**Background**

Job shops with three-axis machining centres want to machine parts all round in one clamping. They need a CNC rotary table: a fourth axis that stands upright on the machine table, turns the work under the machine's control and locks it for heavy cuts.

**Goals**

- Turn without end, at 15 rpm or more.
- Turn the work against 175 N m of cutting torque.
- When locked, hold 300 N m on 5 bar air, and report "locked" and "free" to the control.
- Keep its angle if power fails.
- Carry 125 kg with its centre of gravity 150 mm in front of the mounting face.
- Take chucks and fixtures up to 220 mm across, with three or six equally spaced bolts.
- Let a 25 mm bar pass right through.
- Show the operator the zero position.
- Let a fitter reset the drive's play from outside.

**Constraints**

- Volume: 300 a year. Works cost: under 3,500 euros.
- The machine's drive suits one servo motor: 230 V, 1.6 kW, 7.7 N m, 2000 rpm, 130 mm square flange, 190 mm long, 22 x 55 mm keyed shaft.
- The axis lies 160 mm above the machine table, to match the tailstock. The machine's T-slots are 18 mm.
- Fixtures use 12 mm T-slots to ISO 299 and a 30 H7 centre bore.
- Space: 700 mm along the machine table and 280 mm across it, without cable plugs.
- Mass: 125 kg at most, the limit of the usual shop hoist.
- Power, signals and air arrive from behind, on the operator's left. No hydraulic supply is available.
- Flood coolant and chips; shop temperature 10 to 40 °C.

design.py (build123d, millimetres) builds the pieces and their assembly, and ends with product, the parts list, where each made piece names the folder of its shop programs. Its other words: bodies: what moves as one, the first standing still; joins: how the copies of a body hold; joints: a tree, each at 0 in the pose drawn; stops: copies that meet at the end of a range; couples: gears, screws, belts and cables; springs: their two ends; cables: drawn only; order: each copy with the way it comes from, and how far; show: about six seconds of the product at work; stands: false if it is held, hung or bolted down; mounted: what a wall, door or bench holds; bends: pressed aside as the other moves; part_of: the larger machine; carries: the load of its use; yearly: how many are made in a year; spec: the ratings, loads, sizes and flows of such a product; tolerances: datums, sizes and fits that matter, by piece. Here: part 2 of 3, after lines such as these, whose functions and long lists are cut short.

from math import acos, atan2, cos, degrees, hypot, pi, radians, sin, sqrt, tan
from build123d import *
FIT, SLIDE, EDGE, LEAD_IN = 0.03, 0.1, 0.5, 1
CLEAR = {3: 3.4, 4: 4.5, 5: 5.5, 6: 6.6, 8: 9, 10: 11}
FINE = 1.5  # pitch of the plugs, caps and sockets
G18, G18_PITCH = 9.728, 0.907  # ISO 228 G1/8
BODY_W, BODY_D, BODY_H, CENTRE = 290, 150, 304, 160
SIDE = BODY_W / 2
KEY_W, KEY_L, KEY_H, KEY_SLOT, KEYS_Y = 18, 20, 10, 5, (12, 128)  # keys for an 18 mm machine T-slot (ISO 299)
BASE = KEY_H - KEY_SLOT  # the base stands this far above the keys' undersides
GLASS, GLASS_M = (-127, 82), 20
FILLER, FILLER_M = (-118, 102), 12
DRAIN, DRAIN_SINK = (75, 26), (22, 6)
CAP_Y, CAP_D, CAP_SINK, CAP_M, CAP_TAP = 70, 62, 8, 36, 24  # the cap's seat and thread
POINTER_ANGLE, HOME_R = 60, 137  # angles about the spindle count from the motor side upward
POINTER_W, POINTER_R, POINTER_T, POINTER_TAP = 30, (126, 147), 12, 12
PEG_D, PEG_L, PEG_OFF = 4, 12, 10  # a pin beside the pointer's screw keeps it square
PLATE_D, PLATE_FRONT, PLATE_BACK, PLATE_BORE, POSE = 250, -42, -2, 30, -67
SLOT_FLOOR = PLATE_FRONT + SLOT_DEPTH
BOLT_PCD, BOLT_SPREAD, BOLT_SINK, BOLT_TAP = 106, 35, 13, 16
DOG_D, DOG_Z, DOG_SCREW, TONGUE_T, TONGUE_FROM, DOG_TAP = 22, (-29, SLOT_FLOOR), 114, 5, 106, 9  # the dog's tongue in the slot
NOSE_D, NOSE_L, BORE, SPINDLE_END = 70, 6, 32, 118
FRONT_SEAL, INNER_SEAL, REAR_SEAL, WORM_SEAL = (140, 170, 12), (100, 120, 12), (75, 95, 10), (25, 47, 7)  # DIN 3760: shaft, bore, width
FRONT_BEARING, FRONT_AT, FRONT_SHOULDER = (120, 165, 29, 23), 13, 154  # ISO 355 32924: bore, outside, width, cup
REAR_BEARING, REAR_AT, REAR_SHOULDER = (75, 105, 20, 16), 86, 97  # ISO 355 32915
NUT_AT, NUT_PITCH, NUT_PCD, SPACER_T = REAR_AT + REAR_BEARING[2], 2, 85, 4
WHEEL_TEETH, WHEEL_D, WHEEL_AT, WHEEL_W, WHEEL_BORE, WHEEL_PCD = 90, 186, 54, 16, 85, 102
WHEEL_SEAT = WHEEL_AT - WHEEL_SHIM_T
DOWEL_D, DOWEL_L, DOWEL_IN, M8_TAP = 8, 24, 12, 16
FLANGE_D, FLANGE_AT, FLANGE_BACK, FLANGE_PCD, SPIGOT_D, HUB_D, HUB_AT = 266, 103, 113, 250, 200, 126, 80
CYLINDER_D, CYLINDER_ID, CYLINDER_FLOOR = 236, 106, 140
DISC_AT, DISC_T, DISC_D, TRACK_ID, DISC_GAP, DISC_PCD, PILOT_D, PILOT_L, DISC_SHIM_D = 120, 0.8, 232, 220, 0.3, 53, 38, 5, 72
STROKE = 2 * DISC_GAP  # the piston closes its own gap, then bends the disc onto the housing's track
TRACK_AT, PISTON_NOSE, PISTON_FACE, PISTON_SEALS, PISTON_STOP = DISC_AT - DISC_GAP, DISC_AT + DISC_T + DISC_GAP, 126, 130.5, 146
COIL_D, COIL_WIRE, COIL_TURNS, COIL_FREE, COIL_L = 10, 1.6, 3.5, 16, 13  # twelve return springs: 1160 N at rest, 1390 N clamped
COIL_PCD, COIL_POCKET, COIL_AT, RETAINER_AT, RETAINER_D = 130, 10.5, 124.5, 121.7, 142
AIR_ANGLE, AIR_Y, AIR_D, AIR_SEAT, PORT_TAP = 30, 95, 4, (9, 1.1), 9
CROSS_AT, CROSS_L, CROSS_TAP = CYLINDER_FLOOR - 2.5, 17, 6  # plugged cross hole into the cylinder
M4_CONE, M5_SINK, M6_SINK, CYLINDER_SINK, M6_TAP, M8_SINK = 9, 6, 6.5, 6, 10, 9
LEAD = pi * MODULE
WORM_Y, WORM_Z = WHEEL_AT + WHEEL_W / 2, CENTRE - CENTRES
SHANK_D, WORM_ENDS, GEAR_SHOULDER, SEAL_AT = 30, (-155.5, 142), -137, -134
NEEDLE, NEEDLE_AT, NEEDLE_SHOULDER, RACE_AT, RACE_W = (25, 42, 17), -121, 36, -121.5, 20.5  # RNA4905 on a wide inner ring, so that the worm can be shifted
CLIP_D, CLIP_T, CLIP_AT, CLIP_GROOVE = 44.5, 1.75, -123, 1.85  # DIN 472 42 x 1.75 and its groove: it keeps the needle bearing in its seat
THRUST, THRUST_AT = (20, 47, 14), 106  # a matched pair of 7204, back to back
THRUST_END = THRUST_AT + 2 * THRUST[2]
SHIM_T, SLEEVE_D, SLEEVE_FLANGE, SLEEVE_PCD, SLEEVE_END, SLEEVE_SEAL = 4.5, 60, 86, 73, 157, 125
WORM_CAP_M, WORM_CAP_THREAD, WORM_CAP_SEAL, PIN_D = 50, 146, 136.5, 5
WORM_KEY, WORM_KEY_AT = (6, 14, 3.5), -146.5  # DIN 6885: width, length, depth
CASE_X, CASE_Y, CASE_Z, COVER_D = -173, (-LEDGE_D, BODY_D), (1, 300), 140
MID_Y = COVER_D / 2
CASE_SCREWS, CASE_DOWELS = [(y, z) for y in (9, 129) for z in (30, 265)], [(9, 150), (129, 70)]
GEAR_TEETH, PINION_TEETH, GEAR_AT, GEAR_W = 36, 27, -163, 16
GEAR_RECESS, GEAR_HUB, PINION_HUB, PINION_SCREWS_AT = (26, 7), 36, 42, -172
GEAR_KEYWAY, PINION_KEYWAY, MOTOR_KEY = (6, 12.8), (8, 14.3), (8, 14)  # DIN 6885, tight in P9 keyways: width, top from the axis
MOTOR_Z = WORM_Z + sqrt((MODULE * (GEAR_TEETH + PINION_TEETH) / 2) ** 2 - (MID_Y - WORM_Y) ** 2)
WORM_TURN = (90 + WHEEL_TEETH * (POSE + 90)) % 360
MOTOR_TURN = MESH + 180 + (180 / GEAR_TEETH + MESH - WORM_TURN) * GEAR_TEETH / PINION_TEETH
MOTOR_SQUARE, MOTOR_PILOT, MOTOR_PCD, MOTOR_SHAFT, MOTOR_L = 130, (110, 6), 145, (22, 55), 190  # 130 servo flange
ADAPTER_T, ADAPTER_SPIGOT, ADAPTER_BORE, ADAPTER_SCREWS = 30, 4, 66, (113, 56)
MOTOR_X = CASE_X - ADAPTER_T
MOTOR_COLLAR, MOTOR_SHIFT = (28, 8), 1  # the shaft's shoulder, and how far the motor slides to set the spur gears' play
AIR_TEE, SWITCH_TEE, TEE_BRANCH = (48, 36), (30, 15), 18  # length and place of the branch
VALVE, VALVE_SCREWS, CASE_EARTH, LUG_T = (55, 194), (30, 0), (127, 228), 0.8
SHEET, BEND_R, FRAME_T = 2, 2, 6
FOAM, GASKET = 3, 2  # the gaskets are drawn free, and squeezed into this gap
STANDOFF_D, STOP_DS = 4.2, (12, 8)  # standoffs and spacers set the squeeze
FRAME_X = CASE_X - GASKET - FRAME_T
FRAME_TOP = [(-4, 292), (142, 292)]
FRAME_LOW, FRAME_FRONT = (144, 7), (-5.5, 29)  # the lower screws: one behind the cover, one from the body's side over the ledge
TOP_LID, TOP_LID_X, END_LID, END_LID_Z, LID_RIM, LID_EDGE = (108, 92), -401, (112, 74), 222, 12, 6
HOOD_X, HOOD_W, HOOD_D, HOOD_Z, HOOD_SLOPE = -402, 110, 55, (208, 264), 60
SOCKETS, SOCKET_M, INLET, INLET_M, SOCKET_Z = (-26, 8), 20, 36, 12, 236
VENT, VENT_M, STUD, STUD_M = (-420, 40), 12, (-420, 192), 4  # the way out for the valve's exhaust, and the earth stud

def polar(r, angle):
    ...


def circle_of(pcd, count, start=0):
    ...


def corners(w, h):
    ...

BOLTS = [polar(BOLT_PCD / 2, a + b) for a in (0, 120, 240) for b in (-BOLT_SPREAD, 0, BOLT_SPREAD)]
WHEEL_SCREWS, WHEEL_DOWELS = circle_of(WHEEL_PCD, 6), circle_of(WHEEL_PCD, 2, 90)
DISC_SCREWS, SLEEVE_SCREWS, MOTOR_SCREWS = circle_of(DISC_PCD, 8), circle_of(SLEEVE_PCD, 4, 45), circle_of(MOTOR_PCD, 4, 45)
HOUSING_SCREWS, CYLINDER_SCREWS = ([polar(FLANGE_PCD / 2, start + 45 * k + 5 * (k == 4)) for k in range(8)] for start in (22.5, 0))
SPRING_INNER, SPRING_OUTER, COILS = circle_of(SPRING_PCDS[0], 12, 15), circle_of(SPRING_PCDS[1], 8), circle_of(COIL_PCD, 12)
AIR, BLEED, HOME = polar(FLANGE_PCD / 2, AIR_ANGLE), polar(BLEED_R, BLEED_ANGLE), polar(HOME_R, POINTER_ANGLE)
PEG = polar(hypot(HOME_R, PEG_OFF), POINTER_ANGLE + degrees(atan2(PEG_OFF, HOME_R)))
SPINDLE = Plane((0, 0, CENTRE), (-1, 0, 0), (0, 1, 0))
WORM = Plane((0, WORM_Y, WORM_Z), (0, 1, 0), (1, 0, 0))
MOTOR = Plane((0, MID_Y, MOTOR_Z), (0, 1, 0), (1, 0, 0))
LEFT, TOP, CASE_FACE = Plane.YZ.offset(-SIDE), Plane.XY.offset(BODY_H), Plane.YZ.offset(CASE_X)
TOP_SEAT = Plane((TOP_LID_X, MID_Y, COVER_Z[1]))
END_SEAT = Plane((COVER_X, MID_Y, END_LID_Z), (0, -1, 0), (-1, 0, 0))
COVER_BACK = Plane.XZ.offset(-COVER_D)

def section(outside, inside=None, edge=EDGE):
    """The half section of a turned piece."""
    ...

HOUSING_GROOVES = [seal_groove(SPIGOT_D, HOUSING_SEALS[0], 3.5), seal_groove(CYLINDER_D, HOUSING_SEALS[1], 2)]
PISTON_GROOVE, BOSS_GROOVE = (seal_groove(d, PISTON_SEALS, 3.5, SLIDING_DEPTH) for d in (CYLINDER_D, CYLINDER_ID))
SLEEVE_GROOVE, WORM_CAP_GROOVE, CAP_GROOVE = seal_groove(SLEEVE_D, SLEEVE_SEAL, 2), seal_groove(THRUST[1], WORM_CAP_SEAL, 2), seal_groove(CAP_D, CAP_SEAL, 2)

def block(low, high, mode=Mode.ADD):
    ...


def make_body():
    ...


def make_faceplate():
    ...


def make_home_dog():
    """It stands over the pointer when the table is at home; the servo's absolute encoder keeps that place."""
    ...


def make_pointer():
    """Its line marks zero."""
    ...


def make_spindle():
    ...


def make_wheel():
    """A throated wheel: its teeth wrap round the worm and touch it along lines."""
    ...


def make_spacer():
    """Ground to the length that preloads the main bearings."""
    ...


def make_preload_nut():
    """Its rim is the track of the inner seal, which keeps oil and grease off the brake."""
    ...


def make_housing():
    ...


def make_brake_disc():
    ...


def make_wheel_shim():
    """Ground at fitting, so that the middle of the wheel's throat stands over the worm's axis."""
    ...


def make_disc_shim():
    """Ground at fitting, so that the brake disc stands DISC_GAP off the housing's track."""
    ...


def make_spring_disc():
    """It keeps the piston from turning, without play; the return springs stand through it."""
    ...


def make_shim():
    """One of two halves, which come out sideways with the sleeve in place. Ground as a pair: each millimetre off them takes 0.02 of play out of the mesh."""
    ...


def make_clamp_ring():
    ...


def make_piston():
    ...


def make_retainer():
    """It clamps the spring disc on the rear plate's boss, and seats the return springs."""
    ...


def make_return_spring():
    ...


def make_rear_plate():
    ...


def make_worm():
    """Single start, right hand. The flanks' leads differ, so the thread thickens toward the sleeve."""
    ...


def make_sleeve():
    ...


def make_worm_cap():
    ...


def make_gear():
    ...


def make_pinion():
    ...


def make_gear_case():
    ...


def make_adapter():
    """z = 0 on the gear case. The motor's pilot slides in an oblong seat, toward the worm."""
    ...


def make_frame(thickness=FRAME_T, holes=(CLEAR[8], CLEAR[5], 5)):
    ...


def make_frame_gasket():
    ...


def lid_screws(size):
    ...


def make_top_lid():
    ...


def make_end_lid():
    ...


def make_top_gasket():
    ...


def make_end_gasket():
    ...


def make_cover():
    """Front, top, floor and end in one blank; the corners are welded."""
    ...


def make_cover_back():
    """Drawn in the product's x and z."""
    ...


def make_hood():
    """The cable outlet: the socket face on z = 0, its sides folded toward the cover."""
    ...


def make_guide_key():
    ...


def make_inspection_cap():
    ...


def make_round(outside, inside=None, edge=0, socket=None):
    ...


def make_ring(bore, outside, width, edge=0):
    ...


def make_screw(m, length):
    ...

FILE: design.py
def make_button_screw(m, length):
    head = {3: 5.7, 5: 9.5, 8: 14}[m]
    with BuildPart() as screw:
        Cylinder(m / 2, length, align=(Align.CENTER, Align.CENTER, Align.MAX))
        with BuildSketch(Plane.XZ):
            with BuildLine():
                Polyline((0.2 * head, 0.55 * m), (0, 0.55 * m), (0, 0), (head / 2, 0), (head / 2, 0.08 * m))
                RadiusArc((head / 2, 0.08 * m), (0.2 * head, 0.55 * m), -0.6 * head)
            make_face()
        revolve(axis=Axis.Z)
        with BuildSketch(Plane.XY.offset(0.55 * m)):
            RegularPolygon(0.3 * m, 6, major_radius=False)
        extrude(amount=-0.35 * m, mode=Mode.SUBTRACT)
    return screw.part

def make_sunk_screw(m, length, head):
    with BuildPart() as screw:
        Cylinder(m / 2, length, align=(Align.CENTER, Align.CENTER, Align.MAX))
        Cone(m / 2, head / 2, (head - m) / 2, align=(Align.CENTER, Align.CENTER, Align.MAX))
        with BuildSketch():
            RegularPolygon(0.3 * m, 6, major_radius=False)
        extrude(amount=-0.4 * m, mode=Mode.SUBTRACT)
    return screw.part


def make_set_screw(m, length):
    return make_round([-length, (m, 0)], None, 0.5, (m / 2, 0.4 * m))


def make_o_ring(bore, cord):
    with BuildPart() as ring:
        Torus((bore + cord) / 2, cord / 2)
    return ring.part


def make_lip_seal(shaft, bore, width):
    return make_round([0, (bore, width)], [0, (shaft + 3, width - 4), (shaft, width - 3), (shaft + 3, width)])

def make_taper_bearing(bore, outside, width, cup):
    """Cup and cone; the cup's back face is z = 0."""
    small, large = (bore + 2 * outside) / 3 - 2, outside - 6
    rings = []
    for points in ([(small, 0), (outside - 2, 0), (outside, 1), (outside, cup), (large, cup)],
                   [(bore + 2, 0), (small - 0.1, 0), (large - 0.1, cup), (small - 2, width), (bore + 2, width), (bore, width - 1), (bore, 1)]):
        with BuildPart() as ring:
            with BuildSketch(Plane.XZ):
                Polygon(*[(d / 2, z) for d, z in points], align=None)
            revolve(axis=Axis.Z)
        rings.append(ring.part)
    return rings


def make_bearing(bore, outside, width, race):
    """Outer ring with its rolling elements, and inner ring."""
    return make_ring(race + 0.1, outside, width, 0.6), make_ring(bore, race, width, 0.6)


def make_circlip(outside, thickness, width=4, gap=6):
    with BuildPart() as clip:
        add(make_ring(outside - 2 * width, outside, thickness))
        block((0, -gap / 2, 0), (outside, gap / 2, thickness), Mode.SUBTRACT)
    return clip.part


def make_lock_nut(m, outside, width, face):
    with BuildPart() as nut:
        revolve(section([0, (face, width / 5), (outside, width)], [0, (m, width)]), Axis.Z)
        with PolarLocations(outside / 2, 4):
            Box(outside / 10, outside / 10, 2 * width, mode=Mode.SUBTRACT)
    return nut.part

def make_hex_nut(m, flats, height=4):
    with BuildPart() as nut:
        with BuildSketch():
            RegularPolygon(flats / 2, 6, major_radius=False)
            Circle(m / 2, mode=Mode.SUBTRACT)
        extrude(amount=height)
    return nut.part


def make_lug(m):
    """Ring terminal, its crimp barrel along +y."""
    with BuildPart() as lug:
        Cylinder(m, LUG_T, align=(Align.CENTER, Align.CENTER, Align.MIN))
        block((-2, 0, 0), (2, 8, LUG_T))
        block((-2, 8, 0), (2, 15, 4))
        Hole(m / 2 + 0.15)
    return lug.part


def make_shaft_key():
    with BuildPart() as key:
        with BuildSketch(Plane.YZ):
            SlotOverall(WORM_KEY[1], WORM_KEY[0], rotation=90)
        extrude(amount=WORM_KEY[0])
    return key.part


def make_motor():
    """z = 0 on its flange; the power and encoder plugs stand on top."""
    with BuildPart() as motor:
        with BuildSketch():
            RectangleRounded(MOTOR_SQUARE, MOTOR_SQUARE, 6)
            with Locations(*MOTOR_SCREWS):
                Circle(CLEAR[8] / 2, mode=Mode.SUBTRACT)
        extrude(amount=-12)
        with BuildSketch():
            RegularPolygon(MOTOR_SQUARE / 2 - 3, 8, major_radius=False, rotation=22.5)
        extrude(amount=40 - MOTOR_L)
        revolve(section([-MOTOR_L, (90, -1), (MOTOR_PILOT[0] - FIT, MOTOR_PILOT[1])], edge=0), Axis.Z)
        with Locations(Plane.XZ), Locations((0, -110), (0, -168)):
            Cylinder(12, 85, align=(Align.CENTER, Align.CENTER, Align.MAX))
        Hole(MOTOR_COLLAR[0] / 2 + 0.05, 40)
    return motor.part


def make_motor_shaft():
    with BuildPart() as shaft:
        revolve(section([-40, MOTOR_COLLAR, MOTOR_SHAFT]), Axis.Z)
        with BuildSketch(Plane.YZ):
            with Locations((0, 32)):
                SlotOverall(40, MOTOR_KEY[0], rotation=90)
        extrude(amount=MOTOR_KEY[1])
    return shaft.part


def make_valve():
    """z = 0 on its seat: the block with its two push-in ports, and the coil."""
    with BuildPart() as valve:
        block((-25, -11, -22), (25, 11, 0))
        block((25, -11, -30), (55, 11, -1))
        with Locations((-5, 0, -26), (6, 0, -26)):
            Cylinder(5, 8)
        with GridLocations(*VALVE_SCREWS, 2, 1):
            Hole(CLEAR[4] / 2, 22)
    return valve.part


def make_tee(length, at, branch_d, branch_bore):
    """Male G1/8 below, female G1/8 above, and a branch along x."""
    with BuildPart() as tee:
        revolve(section([-7, (G18, 0), (15, length)], edge=0), Axis.Z)
        with Locations(Plane.YZ), Locations((0, at)):
            Cylinder(branch_d / 2, TEE_BRANCH, align=(Align.CENTER, Align.CENTER, Align.MIN))
            Cylinder(2, TEE_BRANCH, align=(Align.CENTER, Align.CENTER, Align.MIN), mode=Mode.SUBTRACT)
        Hole(2)
        with Locations((0, 0, length)):
            Hole(G18 / 2, 7)
        with Locations(Plane.YZ.offset(TEE_BRANCH)), Locations((0, at)):
            Hole(branch_bore / 2, 7)
    return tee.part


def on(plane, z, spots=((0, 0),), flip=False):
    """Places on a plane, z along it; flip turns a screw to drive along +z."""
    return [Location(plane) * Pos(*spot, z) * Rot(180 * flip, 0, 0) for spot in spots]


def ring_in(plane, seat, cord):
    return Location(plane) * Pos(0, 0, seat[1] + seat[2] / 2)


def copies(name, count):
    return [f"{name}-{k + 1}" for k in range(count)]


def male(d, pitch, start, end):
    return {"male": True, "d": d, "pitch": pitch, "from": [0, 0, start], "to": [0, 0, end]}


def female(d, pitch, start, end):
    return {**male(d, pitch, start, end), "male": False}


if __name__ == "__main__":
    table = SPINDLE.rotated((0, POSE, 0))
    worm, motor = WORM.rotated((WORM_TURN, 0, 0)), MOTOR.rotated((MOTOR_TURN, 0, 0))
    spindle_at, table_at, sleeve_at, worm_at, motor_at, pinion_at = (Location(p) for p in (SPINDLE, table, WORM, worm, MOTOR, motor))
    hood = Plane((HOOD_X, COVER_D + HOOD_D, SOCKET_Z), (1, 0, 0), (0, -1, 0))
    home_at = spindle_at * Pos(*HOME) * Rot(0, 0, POINTER_ANGLE)
    port_at = Location(Plane((-SIDE, AIR_Y, CENTRE + AIR[1]), (0, -1, 0), (-1, 0, 0)))
    front_cup, front_cone = make_taper_bearing(*FRONT_BEARING)
    rear_cup, rear_cone = make_taper_bearing(*REAR_BEARING)
    needle_outer, needle_inner = make_bearing(*NEEDLE, SHANK_D)[0], make_ring(NEEDLE[0], SHANK_D, RACE_W, 0.3)
    thrust_outer, thrust_inner = make_bearing(*THRUST, 32)
    m8x25, m8x30, m8x20, m6x40 = make_screw(8, 25), make_screw(8, 30), make_screw(8, 20), make_screw(6, 40)
    m10x40, m8x35, m6x35, m6x20, m6x12, m4x30 = make_screw(10, 40), make_screw(8, 35), make_screw(6, 35), make_screw(6, 20), make_screw(6, 12), make_screw(4, 30)
    m5x16, m4x12, m5x6, m3x6, m6x6 = make_screw(5, 16), make_sunk_screw(4, 12, 8.96), make_button_screw(5, 6), make_button_screw(3, 6), make_set_screw(6, 6)
    shim, coil, switch = make_shim(), make_return_spring(), make_round([-6, (G18, 0), (20, 35)])
    dowel, air_ring, guide_key = make_round([0, (DOWEL_D, DOWEL_L)], edge=0.8), make_o_ring(6, 1.5), make_guide_key()
    plug, socket, socket_nut = [-12, (FILLER_M, 0), (17, 3)], make_round([-12, (SOCKET_M, 0), (26, 14)], [-12, (0, 4), (20, 14)]), make_hex_nut(SOCKET_M, 24)
    standoff, upper_stop, lower_stop, sunk = make_ring(3, STANDOFF_D, SHEET + GASKET), make_ring(8.4, STOP_DS[0], GASKET), make_ring(5.3, STOP_DS[1], GASKET), (FOAM - GASKET) / 2
    assembly = Compound(children=[
        Location() * make_body(),  # Body-1
        table_at * make_faceplate(),  # Faceplate-1
        *[p * m10x40 for p in on(table, PLATE_FRONT + BOLT_SINK, BOLTS, True)],  # Faceplate screw
        table_at * make_home_dog(),  # Home dog-1
        on(table, SLOT_FLOOR - TONGUE_T, [(DOG_SCREW, 0)], True)[0] * make_screw(5, 12),  # Dog screw-1
        home_at * make_pointer(),  # Zero pointer-1
        on(SPINDLE, M5_SINK - POINTER_T, [HOME], True)[0] * m5x16,  # Pointer screw-1
        on(SPINDLE, -PEG_L / 2, [PEG])[0] * make_round([0, (PEG_D, PEG_L)], edge=0.4),  # Pointer pin-1
        table_at * make_spindle(),  # Spindle-1
        spindle_at * make_lip_seal(*FRONT_SEAL),  # Front seal-1
        on(SPINDLE, FRONT_AT + FRONT_BEARING[2], flip=True)[0] * front_cup,  # Front bearing cup-1
        on(SPINDLE, FRONT_AT + FRONT_BEARING[2], flip=True)[0] * front_cone,  # Front bearing cone-1
        table_at * Pos(0, 0, WHEEL_SEAT) * make_wheel_shim(),  # Wheel shim-1
        table_at * make_wheel(),  # Worm wheel-1
        *[p * m8x30 for p in on(table, WHEEL_AT + WHEEL_W, WHEEL_SCREWS)],  # Wheel screw
        *[p * dowel for p in on(table, WHEEL_SEAT - DOWEL_IN, WHEEL_DOWELS)],  # Wheel dowel
        table_at * Pos(0, 0, REAR_AT - SPACER_T) * make_spacer(),  # Preload spacer-1
        spindle_at * make_housing(),  # Bearing housing-1
        ring_in(SPINDLE, HOUSING_GROOVES[0], 3.5) * make_o_ring(194, 3.5),  # Spigot O-ring-1
        ring_in(SPINDLE, HOUSING_GROOVES[1], 2) * make_o_ring(233, 2),  # Register O-ring-1
        *[p * air_ring for p in on(SPINDLE, FLANGE_AT + AIR_SEAT[1] / 2, [AIR, BLEED]) + on(SPINDLE, FLANGE_BACK - AIR_SEAT[1] / 2, [AIR])],  # Air O-ring
        *[p * m6x12 for p in on(SPINDLE, FLANGE_BACK - M6_SINK, HOUSING_SCREWS)],  # Housing screw
        spindle_at * Pos(0, 0, REAR_AT) * rear_cup,  # Rear bearing cup-1
        spindle_at * Pos(0, 0, REAR_AT) * rear_cone,  # Rear bearing cone-1
        table_at * make_preload_nut(),  # Preload nut-1
        on(SPINDLE, SPINDLE_END, flip=True)[0] * make_lip_seal(*INNER_SEAL),  # Inner seal-1
        table_at * Pos(0, 0, SPINDLE_END) * make_disc_shim(),  # Disc shim-1
        table_at * Pos(0, 0, DISC_AT) * make_brake_disc(),  # Brake disc-1
        table_at * make_clamp_ring(),  # Clamp ring-1
        *[p * m8x35 for p in on(table, BODY_D - M8_SINK, DISC_SCREWS)],  # Disc screw
        spindle_at * make_piston(),  # Piston-1
        ring_in(SPINDLE, PISTON_GROOVE, 3.5) * make_o_ring(230, 3.5),  # Outer piston O-ring-1
        ring_in(SPINDLE, BOSS_GROOVE, 3.5) * make_o_ring(100, 3.5),  # Inner piston O-ring-1
        spindle_at * Pos(0, 0, PISTON_FACE - DISC_T) * make_spring_disc(),  # Spring disc-1
        *[p * coil for p in on(SPINDLE, COIL_AT, COILS)],  # Return spring
        spindle_at * make_retainer(),  # Spring retainer-1
        *[p * m4x12 for p in on(SPINDLE, RETAINER_AT, SPRING_INNER, True)],  # Spring screw
        *[p * m5x6 for p in on(SPINDLE, PISTON_FACE - DISC_T, SPRING_OUTER, True)],  # Piston screw
        spindle_at * make_rear_plate(),  # Rear plate-1
        spindle_at * Rot(0, 0, AIR_ANGLE) * Pos(FLANGE_D / 2, 0, CROSS_AT) * Rot(0, 90, 0) * make_set_screw(5, 5),  # Air plug-1
        on(SPINDLE, BODY_D, flip=True)[0] * make_lip_seal(*REAR_SEAL),  # Rear seal-1
        *[p * m6x40 for p in on(SPINDLE, BODY_D - CYLINDER_SINK, CYLINDER_SCREWS)],  # Rear plate screw
        worm_at * make_worm(),  # Worm-1
        sleeve_at * Pos(0, 0, NEEDLE_AT) * needle_outer,  # Needle bearing outer-1
        sleeve_at * Pos(0, 0, RACE_AT) * needle_inner,  # Needle bearing inner-1
        sleeve_at * Pos(0, 0, CLIP_AT) * make_circlip(CLIP_D, CLIP_T),  # Needle bearing circlip-1
        sleeve_at * Pos(0, 0, SEAL_AT) * make_lip_seal(*WORM_SEAL),  # Worm seal-1
        *[sleeve_at * Pos(0, 0, SIDE) * Rot(0, 0, a) * shim for a in (0, 180)],  # Backlash shim
        sleeve_at * make_sleeve(),  # Worm sleeve-1
        ring_in(WORM, SLEEVE_GROOVE, 2) * make_o_ring(57, 2),  # Sleeve O-ring-1
        *[p * m6x20 for p in on(WORM, SLEEVE_END, SLEEVE_SCREWS)],  # Sleeve screw
        *[sleeve_at * Pos(0, 0, THRUST_AT + k * THRUST[2]) * thrust_outer for k in (0, 1)],  # Thrust bearing outer
        *[sleeve_at * Pos(0, 0, THRUST_AT + k * THRUST[2]) * thrust_inner for k in (0, 1)],  # Thrust bearing inner
        worm_at * Pos(0, 0, THRUST_END) * make_lock_nut(THRUST[0], 32, 6, 26),  # Worm nut-1
        sleeve_at * make_worm_cap(),  # Worm cap-1
        ring_in(WORM, WORM_CAP_GROOVE, 2) * make_o_ring(44, 2),  # Worm cap O-ring-1
        worm_at * Pos(THRUST[0] / 2 - WORM_KEY[2], 0, WORM_KEY_AT) * make_shaft_key(),  # Gear key-1
        worm_at * make_gear(),  # Driven gear-1
        on(worm, GEAR_AT + GEAR_RECESS[1], flip=True)[0] * make_ring(8.4, 24, 2),  # Gear washer-1
        on(worm, GEAR_AT + GEAR_RECESS[1] - 2, flip=True)[0] * make_button_screw(8, 16),  # Gear screw-1
        Location() * make_gear_case(),  # Gear case-1
        *[p * dowel for p in on(LEFT, -DOWEL_IN, CASE_DOWELS)],  # Case dowel
        *[p * m8x30 for p in on(CASE_FACE, M8_SINK + 1, CASE_SCREWS, True)],  # Case screw
        motor_at * Pos(0, 0, CASE_X) * make_adapter(),  # Motor adapter-1
        *[p * m6x35 for p in on(MOTOR, MOTOR_X + M6_SINK, corners(*ADAPTER_SCREWS), True)],  # Adapter screw
        motor_at * Pos(0, 0, MOTOR_X) * make_motor(),  # Servo motor-1
        pinion_at * Pos(0, 0, MOTOR_X) * make_motor_shaft(),  # Servo shaft-1
        pinion_at * make_pinion(),  # Motor pinion-1
        *[pinion_at * Rot(0, 0, a) * Pos(r + 6, 0, PINION_SCREWS_AT) * Rot(0, 90, 0) * m6x6 for a, r in ((0, MOTOR_KEY[1]), (90, MOTOR_SHAFT[0] / 2))],  # Pinion screw
        *[p * m8x25 for p in on(MOTOR, MOTOR_X - 12, MOTOR_SCREWS, True)],  # Motor screw
        on(CASE_FACE, 0, [VALVE])[0] * make_valve(),  # Solenoid valve-1
        *[p * m4x30 for p in on(CASE_FACE, -22, [(VALVE[0] + k * VALVE_SCREWS[0] / 2, VALVE[1]) for k in (-1, 1)], True)],  # Valve screw
        port_at * make_tee(*AIR_TEE, 12, 4),  # Air tee-1
        port_at * Pos(0, 0, AIR_TEE[0]) * make_tee(*SWITCH_TEE, 14, G18),  # Switch tee-1
        port_at * Pos(0, 0, AIR_TEE[0] + SWITCH_TEE[0]) * switch,  # Pressure switch-1
        port_at * Pos(TEE_BRANCH, 0, AIR_TEE[0] + SWITCH_TEE[1]) * Rot(0, 90, 0) * switch,  # Release switch-1
        on(CASE_FACE, 0, [CASE_EARTH], True)[0] * make_lug(5),  # Case earth lug-1
        on(CASE_FACE, -LUG_T, [CASE_EARTH], True)[0] * make_screw(5, 8),  # Earth screw-1
        Location(CASE_FACE.offset(-GASKET - sunk)) * make_frame_gasket(),  # Cover gasket-1
        *[p * upper_stop for p in on(CASE_FACE, -GASKET, FRAME_TOP)],  # Upper spacer
        *[p * lower_stop for p in on(CASE_FACE, -GASKET, [FRAME_LOW, FRAME_FRONT])],  # Lower spacer
        Location(Plane.YZ.offset(FRAME_X)) * make_frame(),  # Cover flange-1
        Location() * make_cover(),  # Motor cover-1
        *[p * standoff for p in on(TOP_SEAT, -SHEET, lid_screws(TOP_LID)) + on(END_SEAT, -SHEET, lid_screws(END_LID))],  # Standoff
        Location(COVER_BACK) * make_cover_back(),  # Cover back-1
        on(COVER_BACK, 0, [STUD])[0] * make_round([0, (STUD_M, 12)]),  # Earth stud-1
        on(COVER_BACK, SHEET, [STUD])[0] * make_lug(STUD_M),  # Cover earth lug-1
        on(COVER_BACK, SHEET + LUG_T, [STUD])[0] * make_hex_nut(STUD_M, 7, 5),  # Earth nut-1
        on(COVER_BACK, 0, [VENT], True)[0] * make_round([-10, (VENT_M, 0), (17, 8)], [-10, (6, 4), (0, 8)]),  # Vent valve-1
        on(COVER_BACK, SHEET, [VENT])[0] * make_hex_nut(VENT_M, 15),  # Vent nut-1

        Location(hood) * make_hood(),  # Outlet hood-1
        *[p * m8x20 for p in on(Plane.YZ, FRAME_X, FRAME_TOP, True)],  # Upper cover screw
        on(Plane.YZ, FRAME_X, [FRAME_LOW], True)[0] * m5x16,  # Lower cover screw-1
        on(LEFT, -M5_SINK, [FRAME_FRONT])[0] * make_screw(5, 30),  # Front cover screw-1
        on(hood, 0, [(SOCKETS[0], 0)], True)[0] * socket,  # Power socket-1
        on(hood, 0, [(SOCKETS[1], 0)], True)[0] * socket,  # Signal socket-1
        *[p * socket_nut for p in on(hood, SHEET, [(x, 0) for x in SOCKETS])],  # Socket nut
        on(hood, 0, [(INLET, 0)], True)[0] * make_round([-14, (INLET_M, 0), (16, 12)], [-14, (4, 2), (8, 12)]),  # Air inlet-1
        on(hood, SHEET, [(INLET, 0)])[0] * make_hex_nut(INLET_M, 15),  # Inlet nut-1

        Location(TOP_SEAT.offset(-sunk)) * make_top_gasket(),  # Top gasket-1
        Location(TOP_SEAT.offset(GASKET)) * make_top_lid(),  # Top plate-1
        Location(END_SEAT.offset(-sunk)) * make_end_gasket(),  # End gasket-1
        Location(END_SEAT.offset(GASKET)) * make_end_lid(),  # End plate-1
        *[p * m3x6 for p in on(TOP_SEAT, GASKET + SHEET, lid_screws(TOP_LID))],  # Top plate screw
        *[p * m3x6 for p in on(END_SEAT, GASKET + SHEET, lid_screws(END_LID))],  # End plate screw
        Pos(0, CAP_Y, BODY_H) * make_inspection_cap(),  # Inspection cap-1
        ring_in(Plane((0, CAP_Y, BODY_H)), CAP_GROOVE, 2) * make_o_ring(59, 2),  # Cap O-ring-1
        on(TOP, 0, [FILLER])[0] * make_round(plug, [-12, (3, 3)], socket=(6, 5)),  # Filler plug-1
        on(Plane.XZ, DRAIN_SINK[1] - BODY_D, [DRAIN], True)[0] * make_round(plug, socket=(6, 7)),  # Drain plug-1
        on(Plane.XZ, 0, [GLASS])[0] * make_round([-10, (GLASS_M, 0), (33, 5)], [-10, (14, 1), (0, 4), (20, 5)], EDGE),  # Sight glass-1
        *[Pos(0, y, KEY_SLOT) * guide_key for y in KEYS_Y],  # Guide key
        *[p * m6x12 for p in on(Plane.XY, KEY_SLOT - KEY_H + M6_SINK, [(0, y) for y in KEYS_Y], True)],  # Key screw
    ])
    assembly.move(Pos(0, 0, BASE))

PAINT, STEEL, BLACK = "#d9dcd8 paint", "steel", "blackened steel"
HARD_BAR = "wear steel 450 HB"
MADE = {
    "Body": ("cast iron", PAINT), "Faceplate": ("steel C45", STEEL), "Home dog": ("mild steel S235", BLACK), "Zero pointer": ("steel C45", STEEL),
    "Spindle": ("alloy steel 42CrMo4", STEEL), "Worm wheel": ("phosphor bronze", "bronze"), "Preload spacer": ("steel C45", STEEL),
    "Bearing housing": ("cast iron", "cast iron"), "Brake disc": ("spring steel", STEEL), "Clamp ring": ("steel C45", BLACK), "Piston": ("steel C45", "nickel"),
    "Spring disc": ("spring steel", STEEL), "Rear plate": ("cast iron", PAINT), "Worm": (HARD_BAR, STEEL),
    "Preload nut": (HARD_BAR, STEEL), "Disc shim": ("mild steel S235", STEEL), "Spring retainer": ("steel C45", STEEL), "Return spring": ("spring steel", STEEL),
    "Wheel shim": ("mild steel S235", STEEL), "Backlash shim": ("mild steel S235", STEEL), "Worm sleeve": ("steel C45", BLACK), "Worm cap": ("steel C45", BLACK),
    "Driven gear": ("case-hardening steel 16MnCr5", STEEL), "Motor pinion": ("case-hardening steel 16MnCr5", STEEL),
    "Gear case": ("cast iron", PAINT), "Motor adapter": ("mild steel S235", BLACK), "Cover gasket": ("foam", "#b9bcb8 rubber"),
    "Cover flange": ("mild steel S235", PAINT), "Motor cover": ("steel DC01", PAINT), "Cover back": ("steel DC01", PAINT), "Outlet hood": ("steel DC01", PAINT),
    "Top gasket": ("foam", "#9a6a60 rubber"), "Top plate": ("steel DC01", PAINT), "End gasket": ("foam", "#9a6a60 rubber"), "End plate": ("steel DC01", PAINT),
    "Inspection cap": ("steel C45", BLACK), "Guide key": ("steel C45", STEEL)}
# Cap screws are of class 12.9
STANDARD = {
    "Faceplate screw": "ISO4762 M10x40", "Dog screw": "ISO4762 M5x12", "Wheel screw": "ISO4762 M8x30", "Housing screw": "ISO4762 M6x12", "Disc screw": "ISO4762 M8x35",
    "Spring screw": "ISO10642 M4x12", "Piston screw": "ISO7380 M5x6", "Air plug": "ISO4026 M5x5", "Rear plate screw": "ISO4762 M6x40", "Sleeve screw": "ISO4762 M6x20",
    "Gear screw": "ISO7380 M8x16", "Case screw": "ISO4762 M8x30", "Adapter screw": "ISO4762 M6x35", "Pinion screw": "ISO4026 M6x6", "Motor screw": "ISO4762 M8x25",
    "Valve screw": "ISO4762 M4x30", "Upper cover screw": "ISO4762 M8x20", "Lower cover screw": "ISO4762 M5x16", "Top plate screw": "ISO7380 M3x6",
    "End plate screw": "ISO7380 M3x6", "Key screw": "ISO4762 M6x12", "Wheel dowel": "ISO2338 8x24", "Case dowel": "ISO2338 8x24",
    "Pointer screw": "ISO4762 M5x16", "Pointer pin": "ISO2338 4x12"}
STAINLESS = {"Standoff": "STANDOFF M3x4", "Earth stud": "STUD M4x12", "Earth nut": "ISO10511 M4", "Earth screw": "ISO4762 M5x8", "Front cover screw": "ISO4762 M5x30"}
O_RINGS = {"Spigot": "194x3.5", "Register": "233x2", "Air": "6x1.5", "Outer piston": "230x3.5", "Inner piston": "100x3.5", "Sleeve": "57x2", "Worm cap": "44x2", "Cap": "59x2"}


def unit(name, finish=STEEL, material="steel", **more):
    return {"bought": name, "finish": finish, "material": material, **more}


pieces = {name: {"folder": name.lower().replace(" ", "_"), "material": material, "finish": finish} for name, (material, finish) in MADE.items()}
pieces |= {name: {"bought": size, "finish": "zinc steel" if name == "Top plate screw" else BLACK} for name, size in STANDARD.items()}
pieces |= {name: {"bought": size, "finish": "stainless steel"} for name, size in STAINLESS.items()}
pieces |= {f"{name} O-ring": {"bought": f"ORING {size}", "material": "rubber NBR"} for name, size in O_RINGS.items()}
pieces |= {f"{name} seal": unit("radial shaft seal DIN 3760 {}x{}x{} NBR".format(*size), "black rubber", "rubber NBR") for name, size in (("Front", FRONT_SEAL), ("Inner", INNER_SEAL), ("Rear", REAR_SEAL), ("Worm", WORM_SEAL))}
pieces |= {f"{name} bearing {ring}": unit(size) for name, size, rings in (
    ("Front", "tapered roller bearing 32924 120x165x29, class P5", ("cup", "cone")), ("Rear", "tapered roller bearing 32915 75x105x20, class P5", ("cup", "cone")),
    ("Needle", "needle roller bearing RNA4905 with inner ring IR25x30x20.5", ("outer", "inner")), ("Thrust", "angular contact ball bearing 7204 20x47x14, class P5, matched back to back", ("outer", "inner"))) for ring in rings}
SERVO = "AC servo motor 130 flange, 230 V 1.6 kW, 7.7 N m, 2000 rpm, with shaft seal, multi-turn absolute encoder and thermal protector"
pieces |= {
    "Servo motor": unit(SERVO, "black paint", "aluminium", grams=8500), "Servo shaft": unit(SERVO),
    "Worm nut": unit("shaft nut DIN 981 KM4 M20x1", BLACK, threads=[female(THRUST[0], 1, 0, 6)]),
    "Needle bearing circlip": unit("retaining ring for bores DIN 472 42x1.75", BLACK, "spring steel", flexible=True),
    "Gear key": unit("parallel key DIN 6885 A 6x6x14"), "Gear washer": unit("washer DIN 9021 8.4x24x2"),
    "Solenoid valve": unit("solenoid valve 3/2, normally open, 24 V 3 W, push-in ports 6 mm", "aluminium", "aluminium", grams=150),
    "Air tee": unit("run tee G1/8 male and female, push-in 6 mm", "nickel", "brass", threads=[male(G18, G18_PITCH, 0, -7), female(G18, G18_PITCH, AIR_TEE[0], AIR_TEE[0] - 7)]),
    "Switch tee": unit("street tee G1/8, one male and two female", "nickel", "brass", threads=[male(G18, G18_PITCH, 0, -7), female(G18, G18_PITCH, SWITCH_TEE[0], SWITCH_TEE[0] - 7),
                       {**female(G18, G18_PITCH, 0, 0), "from": [TEE_BRANCH, 0, SWITCH_TEE[1]], "to": [TEE_BRANCH - 7, 0, SWITCH_TEE[1]]}]),
    # The control cuts on the first switch's signal, and turns the table on the second's
    "Pressure switch": unit("pressure switch G1/8, 24 V, closes over 4.5 bar", "brass", "brass", grams=60, threads=[male(G18, G18_PITCH, 0, -6)]),
    "Release switch": unit("pressure switch G1/8, 24 V, closes under 0.2 bar, bears 10 bar", "brass", "brass", grams=60, threads=[male(G18, G18_PITCH, 0, -6)]),
    "Power socket": unit("circular panel socket M20x1.5, 4 poles 16 A, IP67", "nickel", "brass", grams=50, threads=[male(SOCKET_M, FINE, 0, -12)]),
    "Signal socket": unit("circular panel socket M20x1.5, 17 poles, IP67", "nickel", "brass", grams=50, threads=[male(SOCKET_M, FINE, 0, -12)]),
    "Socket nut": unit("lock nut M20x1.5", "nickel", "brass", threads=[female(SOCKET_M, FINE, 0, 4)]),
    "Air inlet": unit("push-in bulkhead union M12x1, hose 8 to 6 mm, with sealing washer", "nickel", "brass", threads=[male(INLET_M, 1, 0, -14)]),
    "Inlet nut": unit("lock nut M12x1", "nickel", "brass", threads=[female(INLET_M, 1, 0, 4)]),
    "Vent valve": unit("one-way vent valve M12x1.5 with seal, opens at 0.02 bar", "black plastic", "PA6", threads=[male(VENT_M, FINE, 0, -10)]),
    "Vent nut": unit("lock nut M12x1.5", "nickel", "brass", threads=[female(VENT_M, FINE, 0, 4)]),
    "Cover earth lug": unit("ring terminal M4 for 1.5 mm2, serrated", "tin", "brass"), "Case earth lug": unit("ring terminal M5 for 1.5 mm2, serrated", "tin", "brass"),
    "Upper spacer": unit("spacer ring 8.4x12x2"), "Lower spacer": unit("spacer ring 5.3x8x2"),
    "Filler plug": unit("breather plug M12x1.5 with seal and oil-repellent membrane, IP67", BLACK, threads=[male(FILLER_M, FINE, 0, -12)]),
    "Drain plug": unit("screw plug DIN 908 M12x1.5 with seal", BLACK, threads=[male(FILLER_M, FINE, 0, -12)]),
    "Sight glass": unit("oil sight glass M20x1.5 with seal", "black plastic", "PA6", threads=[male(GLASS_M, FINE, 0, -10)])}
pieces["Spring disc"]["flexible"] = pieces["Brake disc"]["flexible"] = True
pieces["Preload nut"]["threads"] = [female(REAR_BEARING[0], NUT_PITCH, NUT_AT, SPINDLE_END)]
pieces["Spindle"]["threads"] = [male(REAR_BEARING[0], NUT_PITCH, NUT_AT + 2, SPINDLE_END)]
pieces["Worm sleeve"]["threads"] = [female(WORM_CAP_M, FINE, WORM_CAP_THREAD - 1, SLEEVE_END)]
pieces["Worm cap"]["threads"] = [male(WORM_CAP_M, FINE, WORM_CAP_THREAD, SLEEVE_END)]
pieces["Inspection cap"]["threads"] = [male(CAP_M, FINE, 2 - CAP_TAP, -CAP_SINK - 3)]
pieces["Body"]["threads"] = [{**female(CAP_M, FINE, 0, 0), "from": [0, CAP_Y, BODY_H - CAP_SINK], "to": [0, CAP_Y, BODY_H - CAP_TAP]}]


def put(way, travel, *names, **how):
    return {"put": list(names), "from": way, "travel": travel, **how}


def each(way, travel, *names):
    return [put(way, travel, *([name] if isinstance(name, str) else name)) for name in names]


def lead(d, finish, *points):
    return {"d": d, "finish": finish, "through": [["frame", [x, y, BASE + z], way] for (x, y, z), way in points]}


def held(d, z, size, position, plane=Plane.XY, ra=0.8):
    return {"at": list(plane.from_local_coords((0, 0, z))), "d": d, "size": size, "position": position, "ra": ra}


def level(r, z, place):
    return {"at": [r, 0, z], "place": place}


FORE, BACK, NEAR, FAR, UP, DOWN = (0, -1, 0), (0, 1, 0), (-1, 0, 0), (1, 0, 0), (0, 0, 1), (0, 0, -1)
dog_way, plug_way = (SPINDLE.from_local_coords((*polar(1, a), 0)) - SPINDLE.origin for a in (POSE, AIR_ANGLE))
key_way, *set_ways = ((0, *polar(1, a)) for a in (WORM_TURN, MOTOR_TURN, MOTOR_TURN + 90))
power_pin, signal_pin = ((HOOD_X + x, COVER_D + HOOD_D - 12, SOCKET_Z) for x in SOCKETS)
pin = lambda k: ((signal_pin[0] + circle_of(12, 6)[k][0], signal_pin[1], SOCKET_Z + circle_of(12, 6)[k][1]), BACK)
earth_pin = lambda k: (power_pin[0] + 2 * k, power_pin[1], SOCKET_Z - 7)
cross = polar(CYLINDER_D / 2 + 1, AIR_ANGLE)
CORES = ((-1, "brown plastic"), (1, "blue plastic"))
LOCKED = {"Rear plate-1": ["Air plug-1", *copies("Spring screw", 12)], "Piston-1": copies("Piston screw", 8), "Faceplate-1": ["Dog screw-1"],
          "Spindle-1": ["Preload nut-1"], "Worm-1": ["Worm nut-1", "Gear screw-1"], "Worm sleeve-1": ["Worm cap-1"], "Motor pinion-1": copies("Pinion screw", 2)}
LOCKED |= {post: [screw] for post, screw in zip(copies("Standoff", 8), copies("Top plate screw", 4) + copies("End plate screw", 4))}

product = {
    "name": "CNC fourth-axis rotary table", "yearly": 300, "pieces": pieces,
    "bodies": {
        "frame": ["Body-1"],
        "table": ["Spindle-1", "Faceplate-1", *copies("Faceplate screw", 9), "Home dog-1", "Dog screw-1", "Front bearing cone-1", "Wheel shim-1", "Worm wheel-1", *copies("Wheel screw", 6), *copies("Wheel dowel", 2),
                  "Preload spacer-1", "Rear bearing cone-1", "Preload nut-1", "Disc shim-1", "Brake disc-1", "Clamp ring-1", *copies("Disc screw", 8)],
        "worm": ["Worm-1", "Needle bearing inner-1", *copies("Thrust bearing inner", 2), "Worm nut-1", "Gear key-1", "Driven gear-1", "Gear washer-1", "Gear screw-1"],
        "rotor": ["Servo shaft-1", "Motor pinion-1", *copies("Pinion screw", 2)],
        "piston": ["Piston-1", "Outer piston O-ring-1", *copies("Piston screw", 8)]},
    "joins": [*[[name, "Body-1", "press"] for name in ("Front bearing cup-1", "Front seal-1", "Needle bearing outer-1", "Worm seal-1", "Pointer pin-1", *copies("Case dowel", 2))],
              *[[name, "Spindle-1", "press"] for name in ("Front bearing cone-1", "Worm wheel-1", "Faceplate-1", *copies("Wheel dowel", 2))],
              ["Rear bearing cup-1", "Bearing housing-1", "press"], ["Inner seal-1", "Bearing housing-1", "press"], ["Rear seal-1", "Rear plate-1", "press"], ["Needle bearing inner-1", "Worm-1", "press"],
              *[[name, "Motor cover-1", "press"] for name in copies("Standoff", 8)], ["Earth stud-1", "Cover back-1", "press"],
              # Anaerobic thread lock, which also seals; a tool undoes it
              *[[name, host, "glue"] for host, names in LOCKED.items() for name in names],
              ["Motor cover-1", "Cover back-1", "weld"], ["Motor cover-1", "Cover flange-1", "weld"], ["Cover back-1", "Cover flange-1", "weld"], ["Outlet hood-1", "Cover back-1", "weld"]],
    "joints": [
        {"name": "servo", "type": "hinge", "on": "frame", "moves": "rotor", "at": [GEAR_AT, MID_Y, BASE + MOTOR_Z], "axis": FAR},
        {"name": "worm", "type": "hinge", "on": "frame", "moves": "worm", "at": [0, WORM_Y, BASE + WORM_Z], "axis": FAR},
        {"name": "table", "type": "hinge", "on": "frame", "moves": "table", "at": [0, WORM_Y, BASE + CENTRE], "axis": BACK},
        {"name": "clamp", "type": "slide", "on": "frame", "moves": "piston", "at": [0, PISTON_FACE, BASE + CENTRE], "axis": FORE, "range": [0, STROKE]}],
    "stops": [{"joint": "clamp", "at": 0, "between": ["Piston-1", "Rear plate-1"]}, {"joint": "clamp", "at": STROKE, "between": ["Piston-1", "Brake disc-1"]}],
    "couples": [{"follows": "worm", "drive": "servo", "ratio": -PINION_TEETH / GEAR_TEETH, "between": ["Driven gear-1", "Motor pinion-1"]},
                {"follows": "table", "drive": "worm", "ratio": 1 / WHEEL_TEETH, "between": ["Worm wheel-1", "Worm-1"]}],
    "springs": [{"copy": name, "from": ["frame", [-x, COIL_AT, BASE + CENTRE + z]], "to": ["piston", [-x, COIL_AT + COIL_L, BASE + CENTRE + z]]} for name, (x, z) in zip(copies("Return spring", 12), COILS)],
    "bends": [["Spring disc-1", "Piston-1"], ["Brake disc-1", "Piston-1"]],
    # The machine's drive holds the breaker, and limits the servo to 7.2 N m for the wheel's sake; both sockets have pins, so they are dead when unplugged
    "cables": [
        lead(10, "orange plastic", ((MOTOR_X - 110, MID_Y, MOTOR_Z + 85), UP), ((-365, MID_Y, 250), NEAR), (power_pin, BACK)),  # three phases and earth
        lead(3, "green-yellow plastic", ((STUD[0], COVER_D - SHEET - 2, STUD[1] + 15), UP), ((STUD[0] - 8, COVER_D - 12, 222), UP), (earth_pin(-1), BACK)),  # earth of the cover
        lead(3, "green-yellow plastic", ((CASE_X - 2, CASE_EARTH[0], CASE_EARTH[1] - 15), DOWN), ((-230, 126, 198), NEAR), ((-390, 120, 212), NEAR), (earth_pin(1), BACK)),  # earth of the castings
        lead(6, "green plastic", ((MOTOR_X - 168, MID_Y, MOTOR_Z + 85), UP), (signal_pin, BACK)),  # encoder
        *[lead(1.6, colour, ((CASE_X - 30, VALVE[0] + 40 + 4 * k, VALVE[1]), NEAR), ((-330, 110 + k, 225), NEAR), pin(4 + (k > 0))) for k, colour in CORES],  # valve
        *[lead(1.6, colour, ((-SIDE - AIR_TEE[0] - SWITCH_TEE[0] - 35, AIR_Y + 4 * k, CENTRE + AIR[1]), NEAR), ((-330, 115 + k, 235), NEAR), pin(3 * (k > 0))) for k, colour in CORES],  # pressure switch
        *[lead(1.6, colour, ((-SIDE - AIR_TEE[0] - SWITCH_TEE[1], AIR_Y - TEE_BRANCH - 35, CENTRE + AIR[1] + 4 * k), FORE), ((-240, 30, 250 + k), NEAR), ((-330, 115, 260 + k), NEAR), pin(1 + (k > 0))) for k, colour in CORES],  # release switch
        lead(6, "blue plastic", ((HOOD_X + INLET, COVER_D + HOOD_D - 14, SOCKET_Z), FORE), ((HOOD_X + INLET, COVER_D - 10, SOCKET_Z), FORE), ((-290, 70, 245), FAR), ((CASE_X - 30, VALVE[0] - 5, VALVE[1]), FAR)),  # air to the valve
        lead(6, "blue plastic", ((CASE_X - 30, VALVE[0] + 6, VALVE[1]), NEAR), ((-230, 38, 200), FORE), ((-205, 15, 215), FAR), ((-SIDE - 36, 40, CENTRE + AIR[1]), BACK), ((-SIDE - 36, AIR_Y - 18, CENTRE + AIR[1]), BACK))],  # air to the clamp
    "order": [
        {"put": ["Body-1"]},
        # The main bearings are packed with grease; the oil bath covers the worm and the foot of the wheel
        {"group": "spindle", "steps": [{"put": ["Spindle-1"]}, put(BACK, 120, "Front bearing cone-1")]},
        *each(FORE, 160, "Front bearing cup-1", "@spindle", "Front seal-1"),
        # The shim is ground to the measured way from the spindle's shoulder to a mandrel in the worm's bores
        # The wheel is warmed to go on; its dowel holes are reamed to size with the spindle's
        *each(BACK, 130, "Wheel shim-1", "Worm wheel-1", copies("Wheel dowel", 2), copies("Wheel screw", 6), "Preload spacer-1"),
        {"group": "housing", "steps": [{"put": ["Bearing housing-1"]}, put(FORE, 30, "Spigot O-ring-1"), put(BACK, 20, "Register O-ring-1"), put(FORE, 30, *copies("Air O-ring", 2)), put(BACK, 20, "Air O-ring-3"), put(BACK, 40, "Rear bearing cup-1")]},
        *each(BACK, 90, "@housing", copies("Housing screw", 8), "Rear bearing cone-1", "Preload nut-1", "Inner seal-1"),
        {"group": "worm", "steps": [{"put": ["Worm-1"]}, put(NEAR, 60, "Needle bearing inner-1")]},
        put(FAR, 310, "@worm", lead=LEAD, at=[0, WORM_Y, BASE + WORM_Z]),
        *each(NEAR, 70, "Needle bearing outer-1", "Needle bearing circlip-1", "Worm seal-1"),
        {"group": "sleeve", "steps": [{"put": ["Worm sleeve-1"]}, put(NEAR, 60, "Sleeve O-ring-1")]},
        put(FAR, 70, "@sleeve"), put(BACK, 50, "Backlash shim-1"), put(FORE, 50, "Backlash shim-2"),
        *each(FAR, 70, copies("Sleeve screw", 4), ("Thrust bearing outer-1", "Thrust bearing inner-1"), ("Thrust bearing outer-2", "Thrust bearing inner-2"), "Worm nut-1"),
        {"group": "worm cap", "steps": [{"put": ["Worm cap-1"]}, put(NEAR, 20, "Worm cap O-ring-1")]}, put(FAR, 40, "@worm cap"),
        # Liquid sealant goes under the clamp ring, the brake disc's hub and the gear case; the gear room is half filled with fluid grease
        *each(BACK, 60, "Disc shim-1", "Brake disc-1", "Clamp ring-1", copies("Disc screw", 8)),
        {"group": "piston", "steps": [{"put": ["Piston-1"]}, put(BACK, 20, "Outer piston O-ring-1")]},

        {"group": "cylinder", "steps": [{"put": ["Rear plate-1"]}, put(plug_way, 20, "Air plug-1"), *each(FORE, 40, "Inner piston O-ring-1", "@piston", "Spring disc-1", copies("Return spring", 12), "Spring retainer-1", copies("Spring screw", 12), copies("Piston screw", 8))]},
        *each(BACK, 60, "@cylinder", copies("Rear plate screw", 8), "Rear seal-1", "Drain plug-1"),
        *each(FORE, 70, "Pointer pin-1", "Zero pointer-1", "Pointer screw-1", "Sight glass-1", "Faceplate-1", copies("Faceplate screw", 9)),
        put(dog_way, 22, "Home dog-1"), put(FORE, 40, "Dog screw-1"),
        put(key_way, 6, "Gear key-1", path=[[4 * v for v in key_way], [-30, 0, 0]]),
        *each(NEAR, 60, "Driven gear-1", "Gear washer-1", "Gear screw-1", "Air tee-1", copies("Case dowel", 2), "Gear case-1", copies("Case screw", 4), "Motor adapter-1", copies("Adapter screw", 4)),
        {"group": "servo", "steps": [{"put": ["Servo motor-1", "Servo shaft-1"]}, put(FAR, 40, "Motor pinion-1"), *[put(way, 20, name) for way, name in zip(set_ways, copies("Pinion screw", 2))]]},
        put(NEAR, 70, "@servo"), put(NEAR, 200, *copies("Motor screw", 4)),
        *each(NEAR, 60, "Switch tee-1", "Pressure switch-1", "Solenoid valve-1", copies("Valve screw", 2), "Case earth lug-1", "Earth screw-1"), put(FORE, 30, "Release switch-1"),
        # The cover is coated after welding and before its fittings go in; the lands under both earth lugs stay bare
        {"group": "back", "steps": [{"put": ["Cover back-1"]}, put(BACK, 20, "Earth stud-1")]},

        {"group": "cover", "steps": [{"put": ["Motor cover-1"]}, {"put": copies("Standoff", 8)[:4], "path": [[0, 0, -10], [0, 150, 0]]}, {"put": copies("Standoff", 8)[4:], "path": [[10, 0, 0], [0, 150, 0]]},
                                     put(BACK, 20, "@back"), put(FAR, 20, "Cover flange-1"), *each(BACK, 60, "Outlet hood-1", ("Power socket-1", "Signal socket-1", "Air inlet-1", "Vent valve-1")),
                                     *[{"put": names, "path": [[0, -100, 0], [270, 0, 0]]} for names in ([*copies("Socket nut", 2), "Inlet nut-1", "Vent nut-1", "Cover earth lug-1"], ["Earth nut-1"])]]},
        *each(NEAR, 300, "Cover gasket-1", copies("Upper spacer", 2) + copies("Lower spacer", 2), "@cover", copies("Upper cover screw", 2), "Lower cover screw-1"), put(FAR, 40, "Front cover screw-1"),
        *each(NEAR, 20, "End gasket-1", "End plate-1", copies("End plate screw", 4)),
        {"group": "cap", "steps": [{"put": ["Inspection cap-1"]}, put(DOWN, 30, "Cap O-ring-1")]},
        *each(UP, 40, "Top gasket-1", "Top plate-1", copies("Top plate screw", 4), "@cap", "Filler plug-1"),
        *each(DOWN, 30, copies("Guide key", 2), copies("Key screw", 2))],
    "show": [{"move": {"servo": 7200}, "seconds": 1.5}, {"move": {"clamp": STROKE}, "seconds": 0.4}, {"move": {"clamp": 0}, "seconds": 0.4}, {"move": {"servo": 28800}, "seconds": 3.5}, {"move": {"clamp": STROKE}, "seconds": 0.4}],
    "carries": [{"on": ["Faceplate-1"], "newtons": 1500}],
    "stands": False, "mounted": ["Body-1"], "part_of": "machining centre",
    "spec": {"size": [629, 251, 312], "volts": 230, "watts": 1600, "rpm": 2000,
             "work": [{"drive": "servo", "by": "motor", "out": "table", "newtons": 200000, "rated": 7200}],
             "loads": [{"joint": "table", "newton_metres": 340}, {"in": "Rear plate-1", "bar": 5}],
             "flows": [{"of": "air", "bar": 5, "in": [-SIDE - 30, AIR_Y, BASE + CENTRE + AIR[1]], "out": [-cross[0], CROSS_AT, BASE + CENTRE + cross[1]], "bore": 3}]},
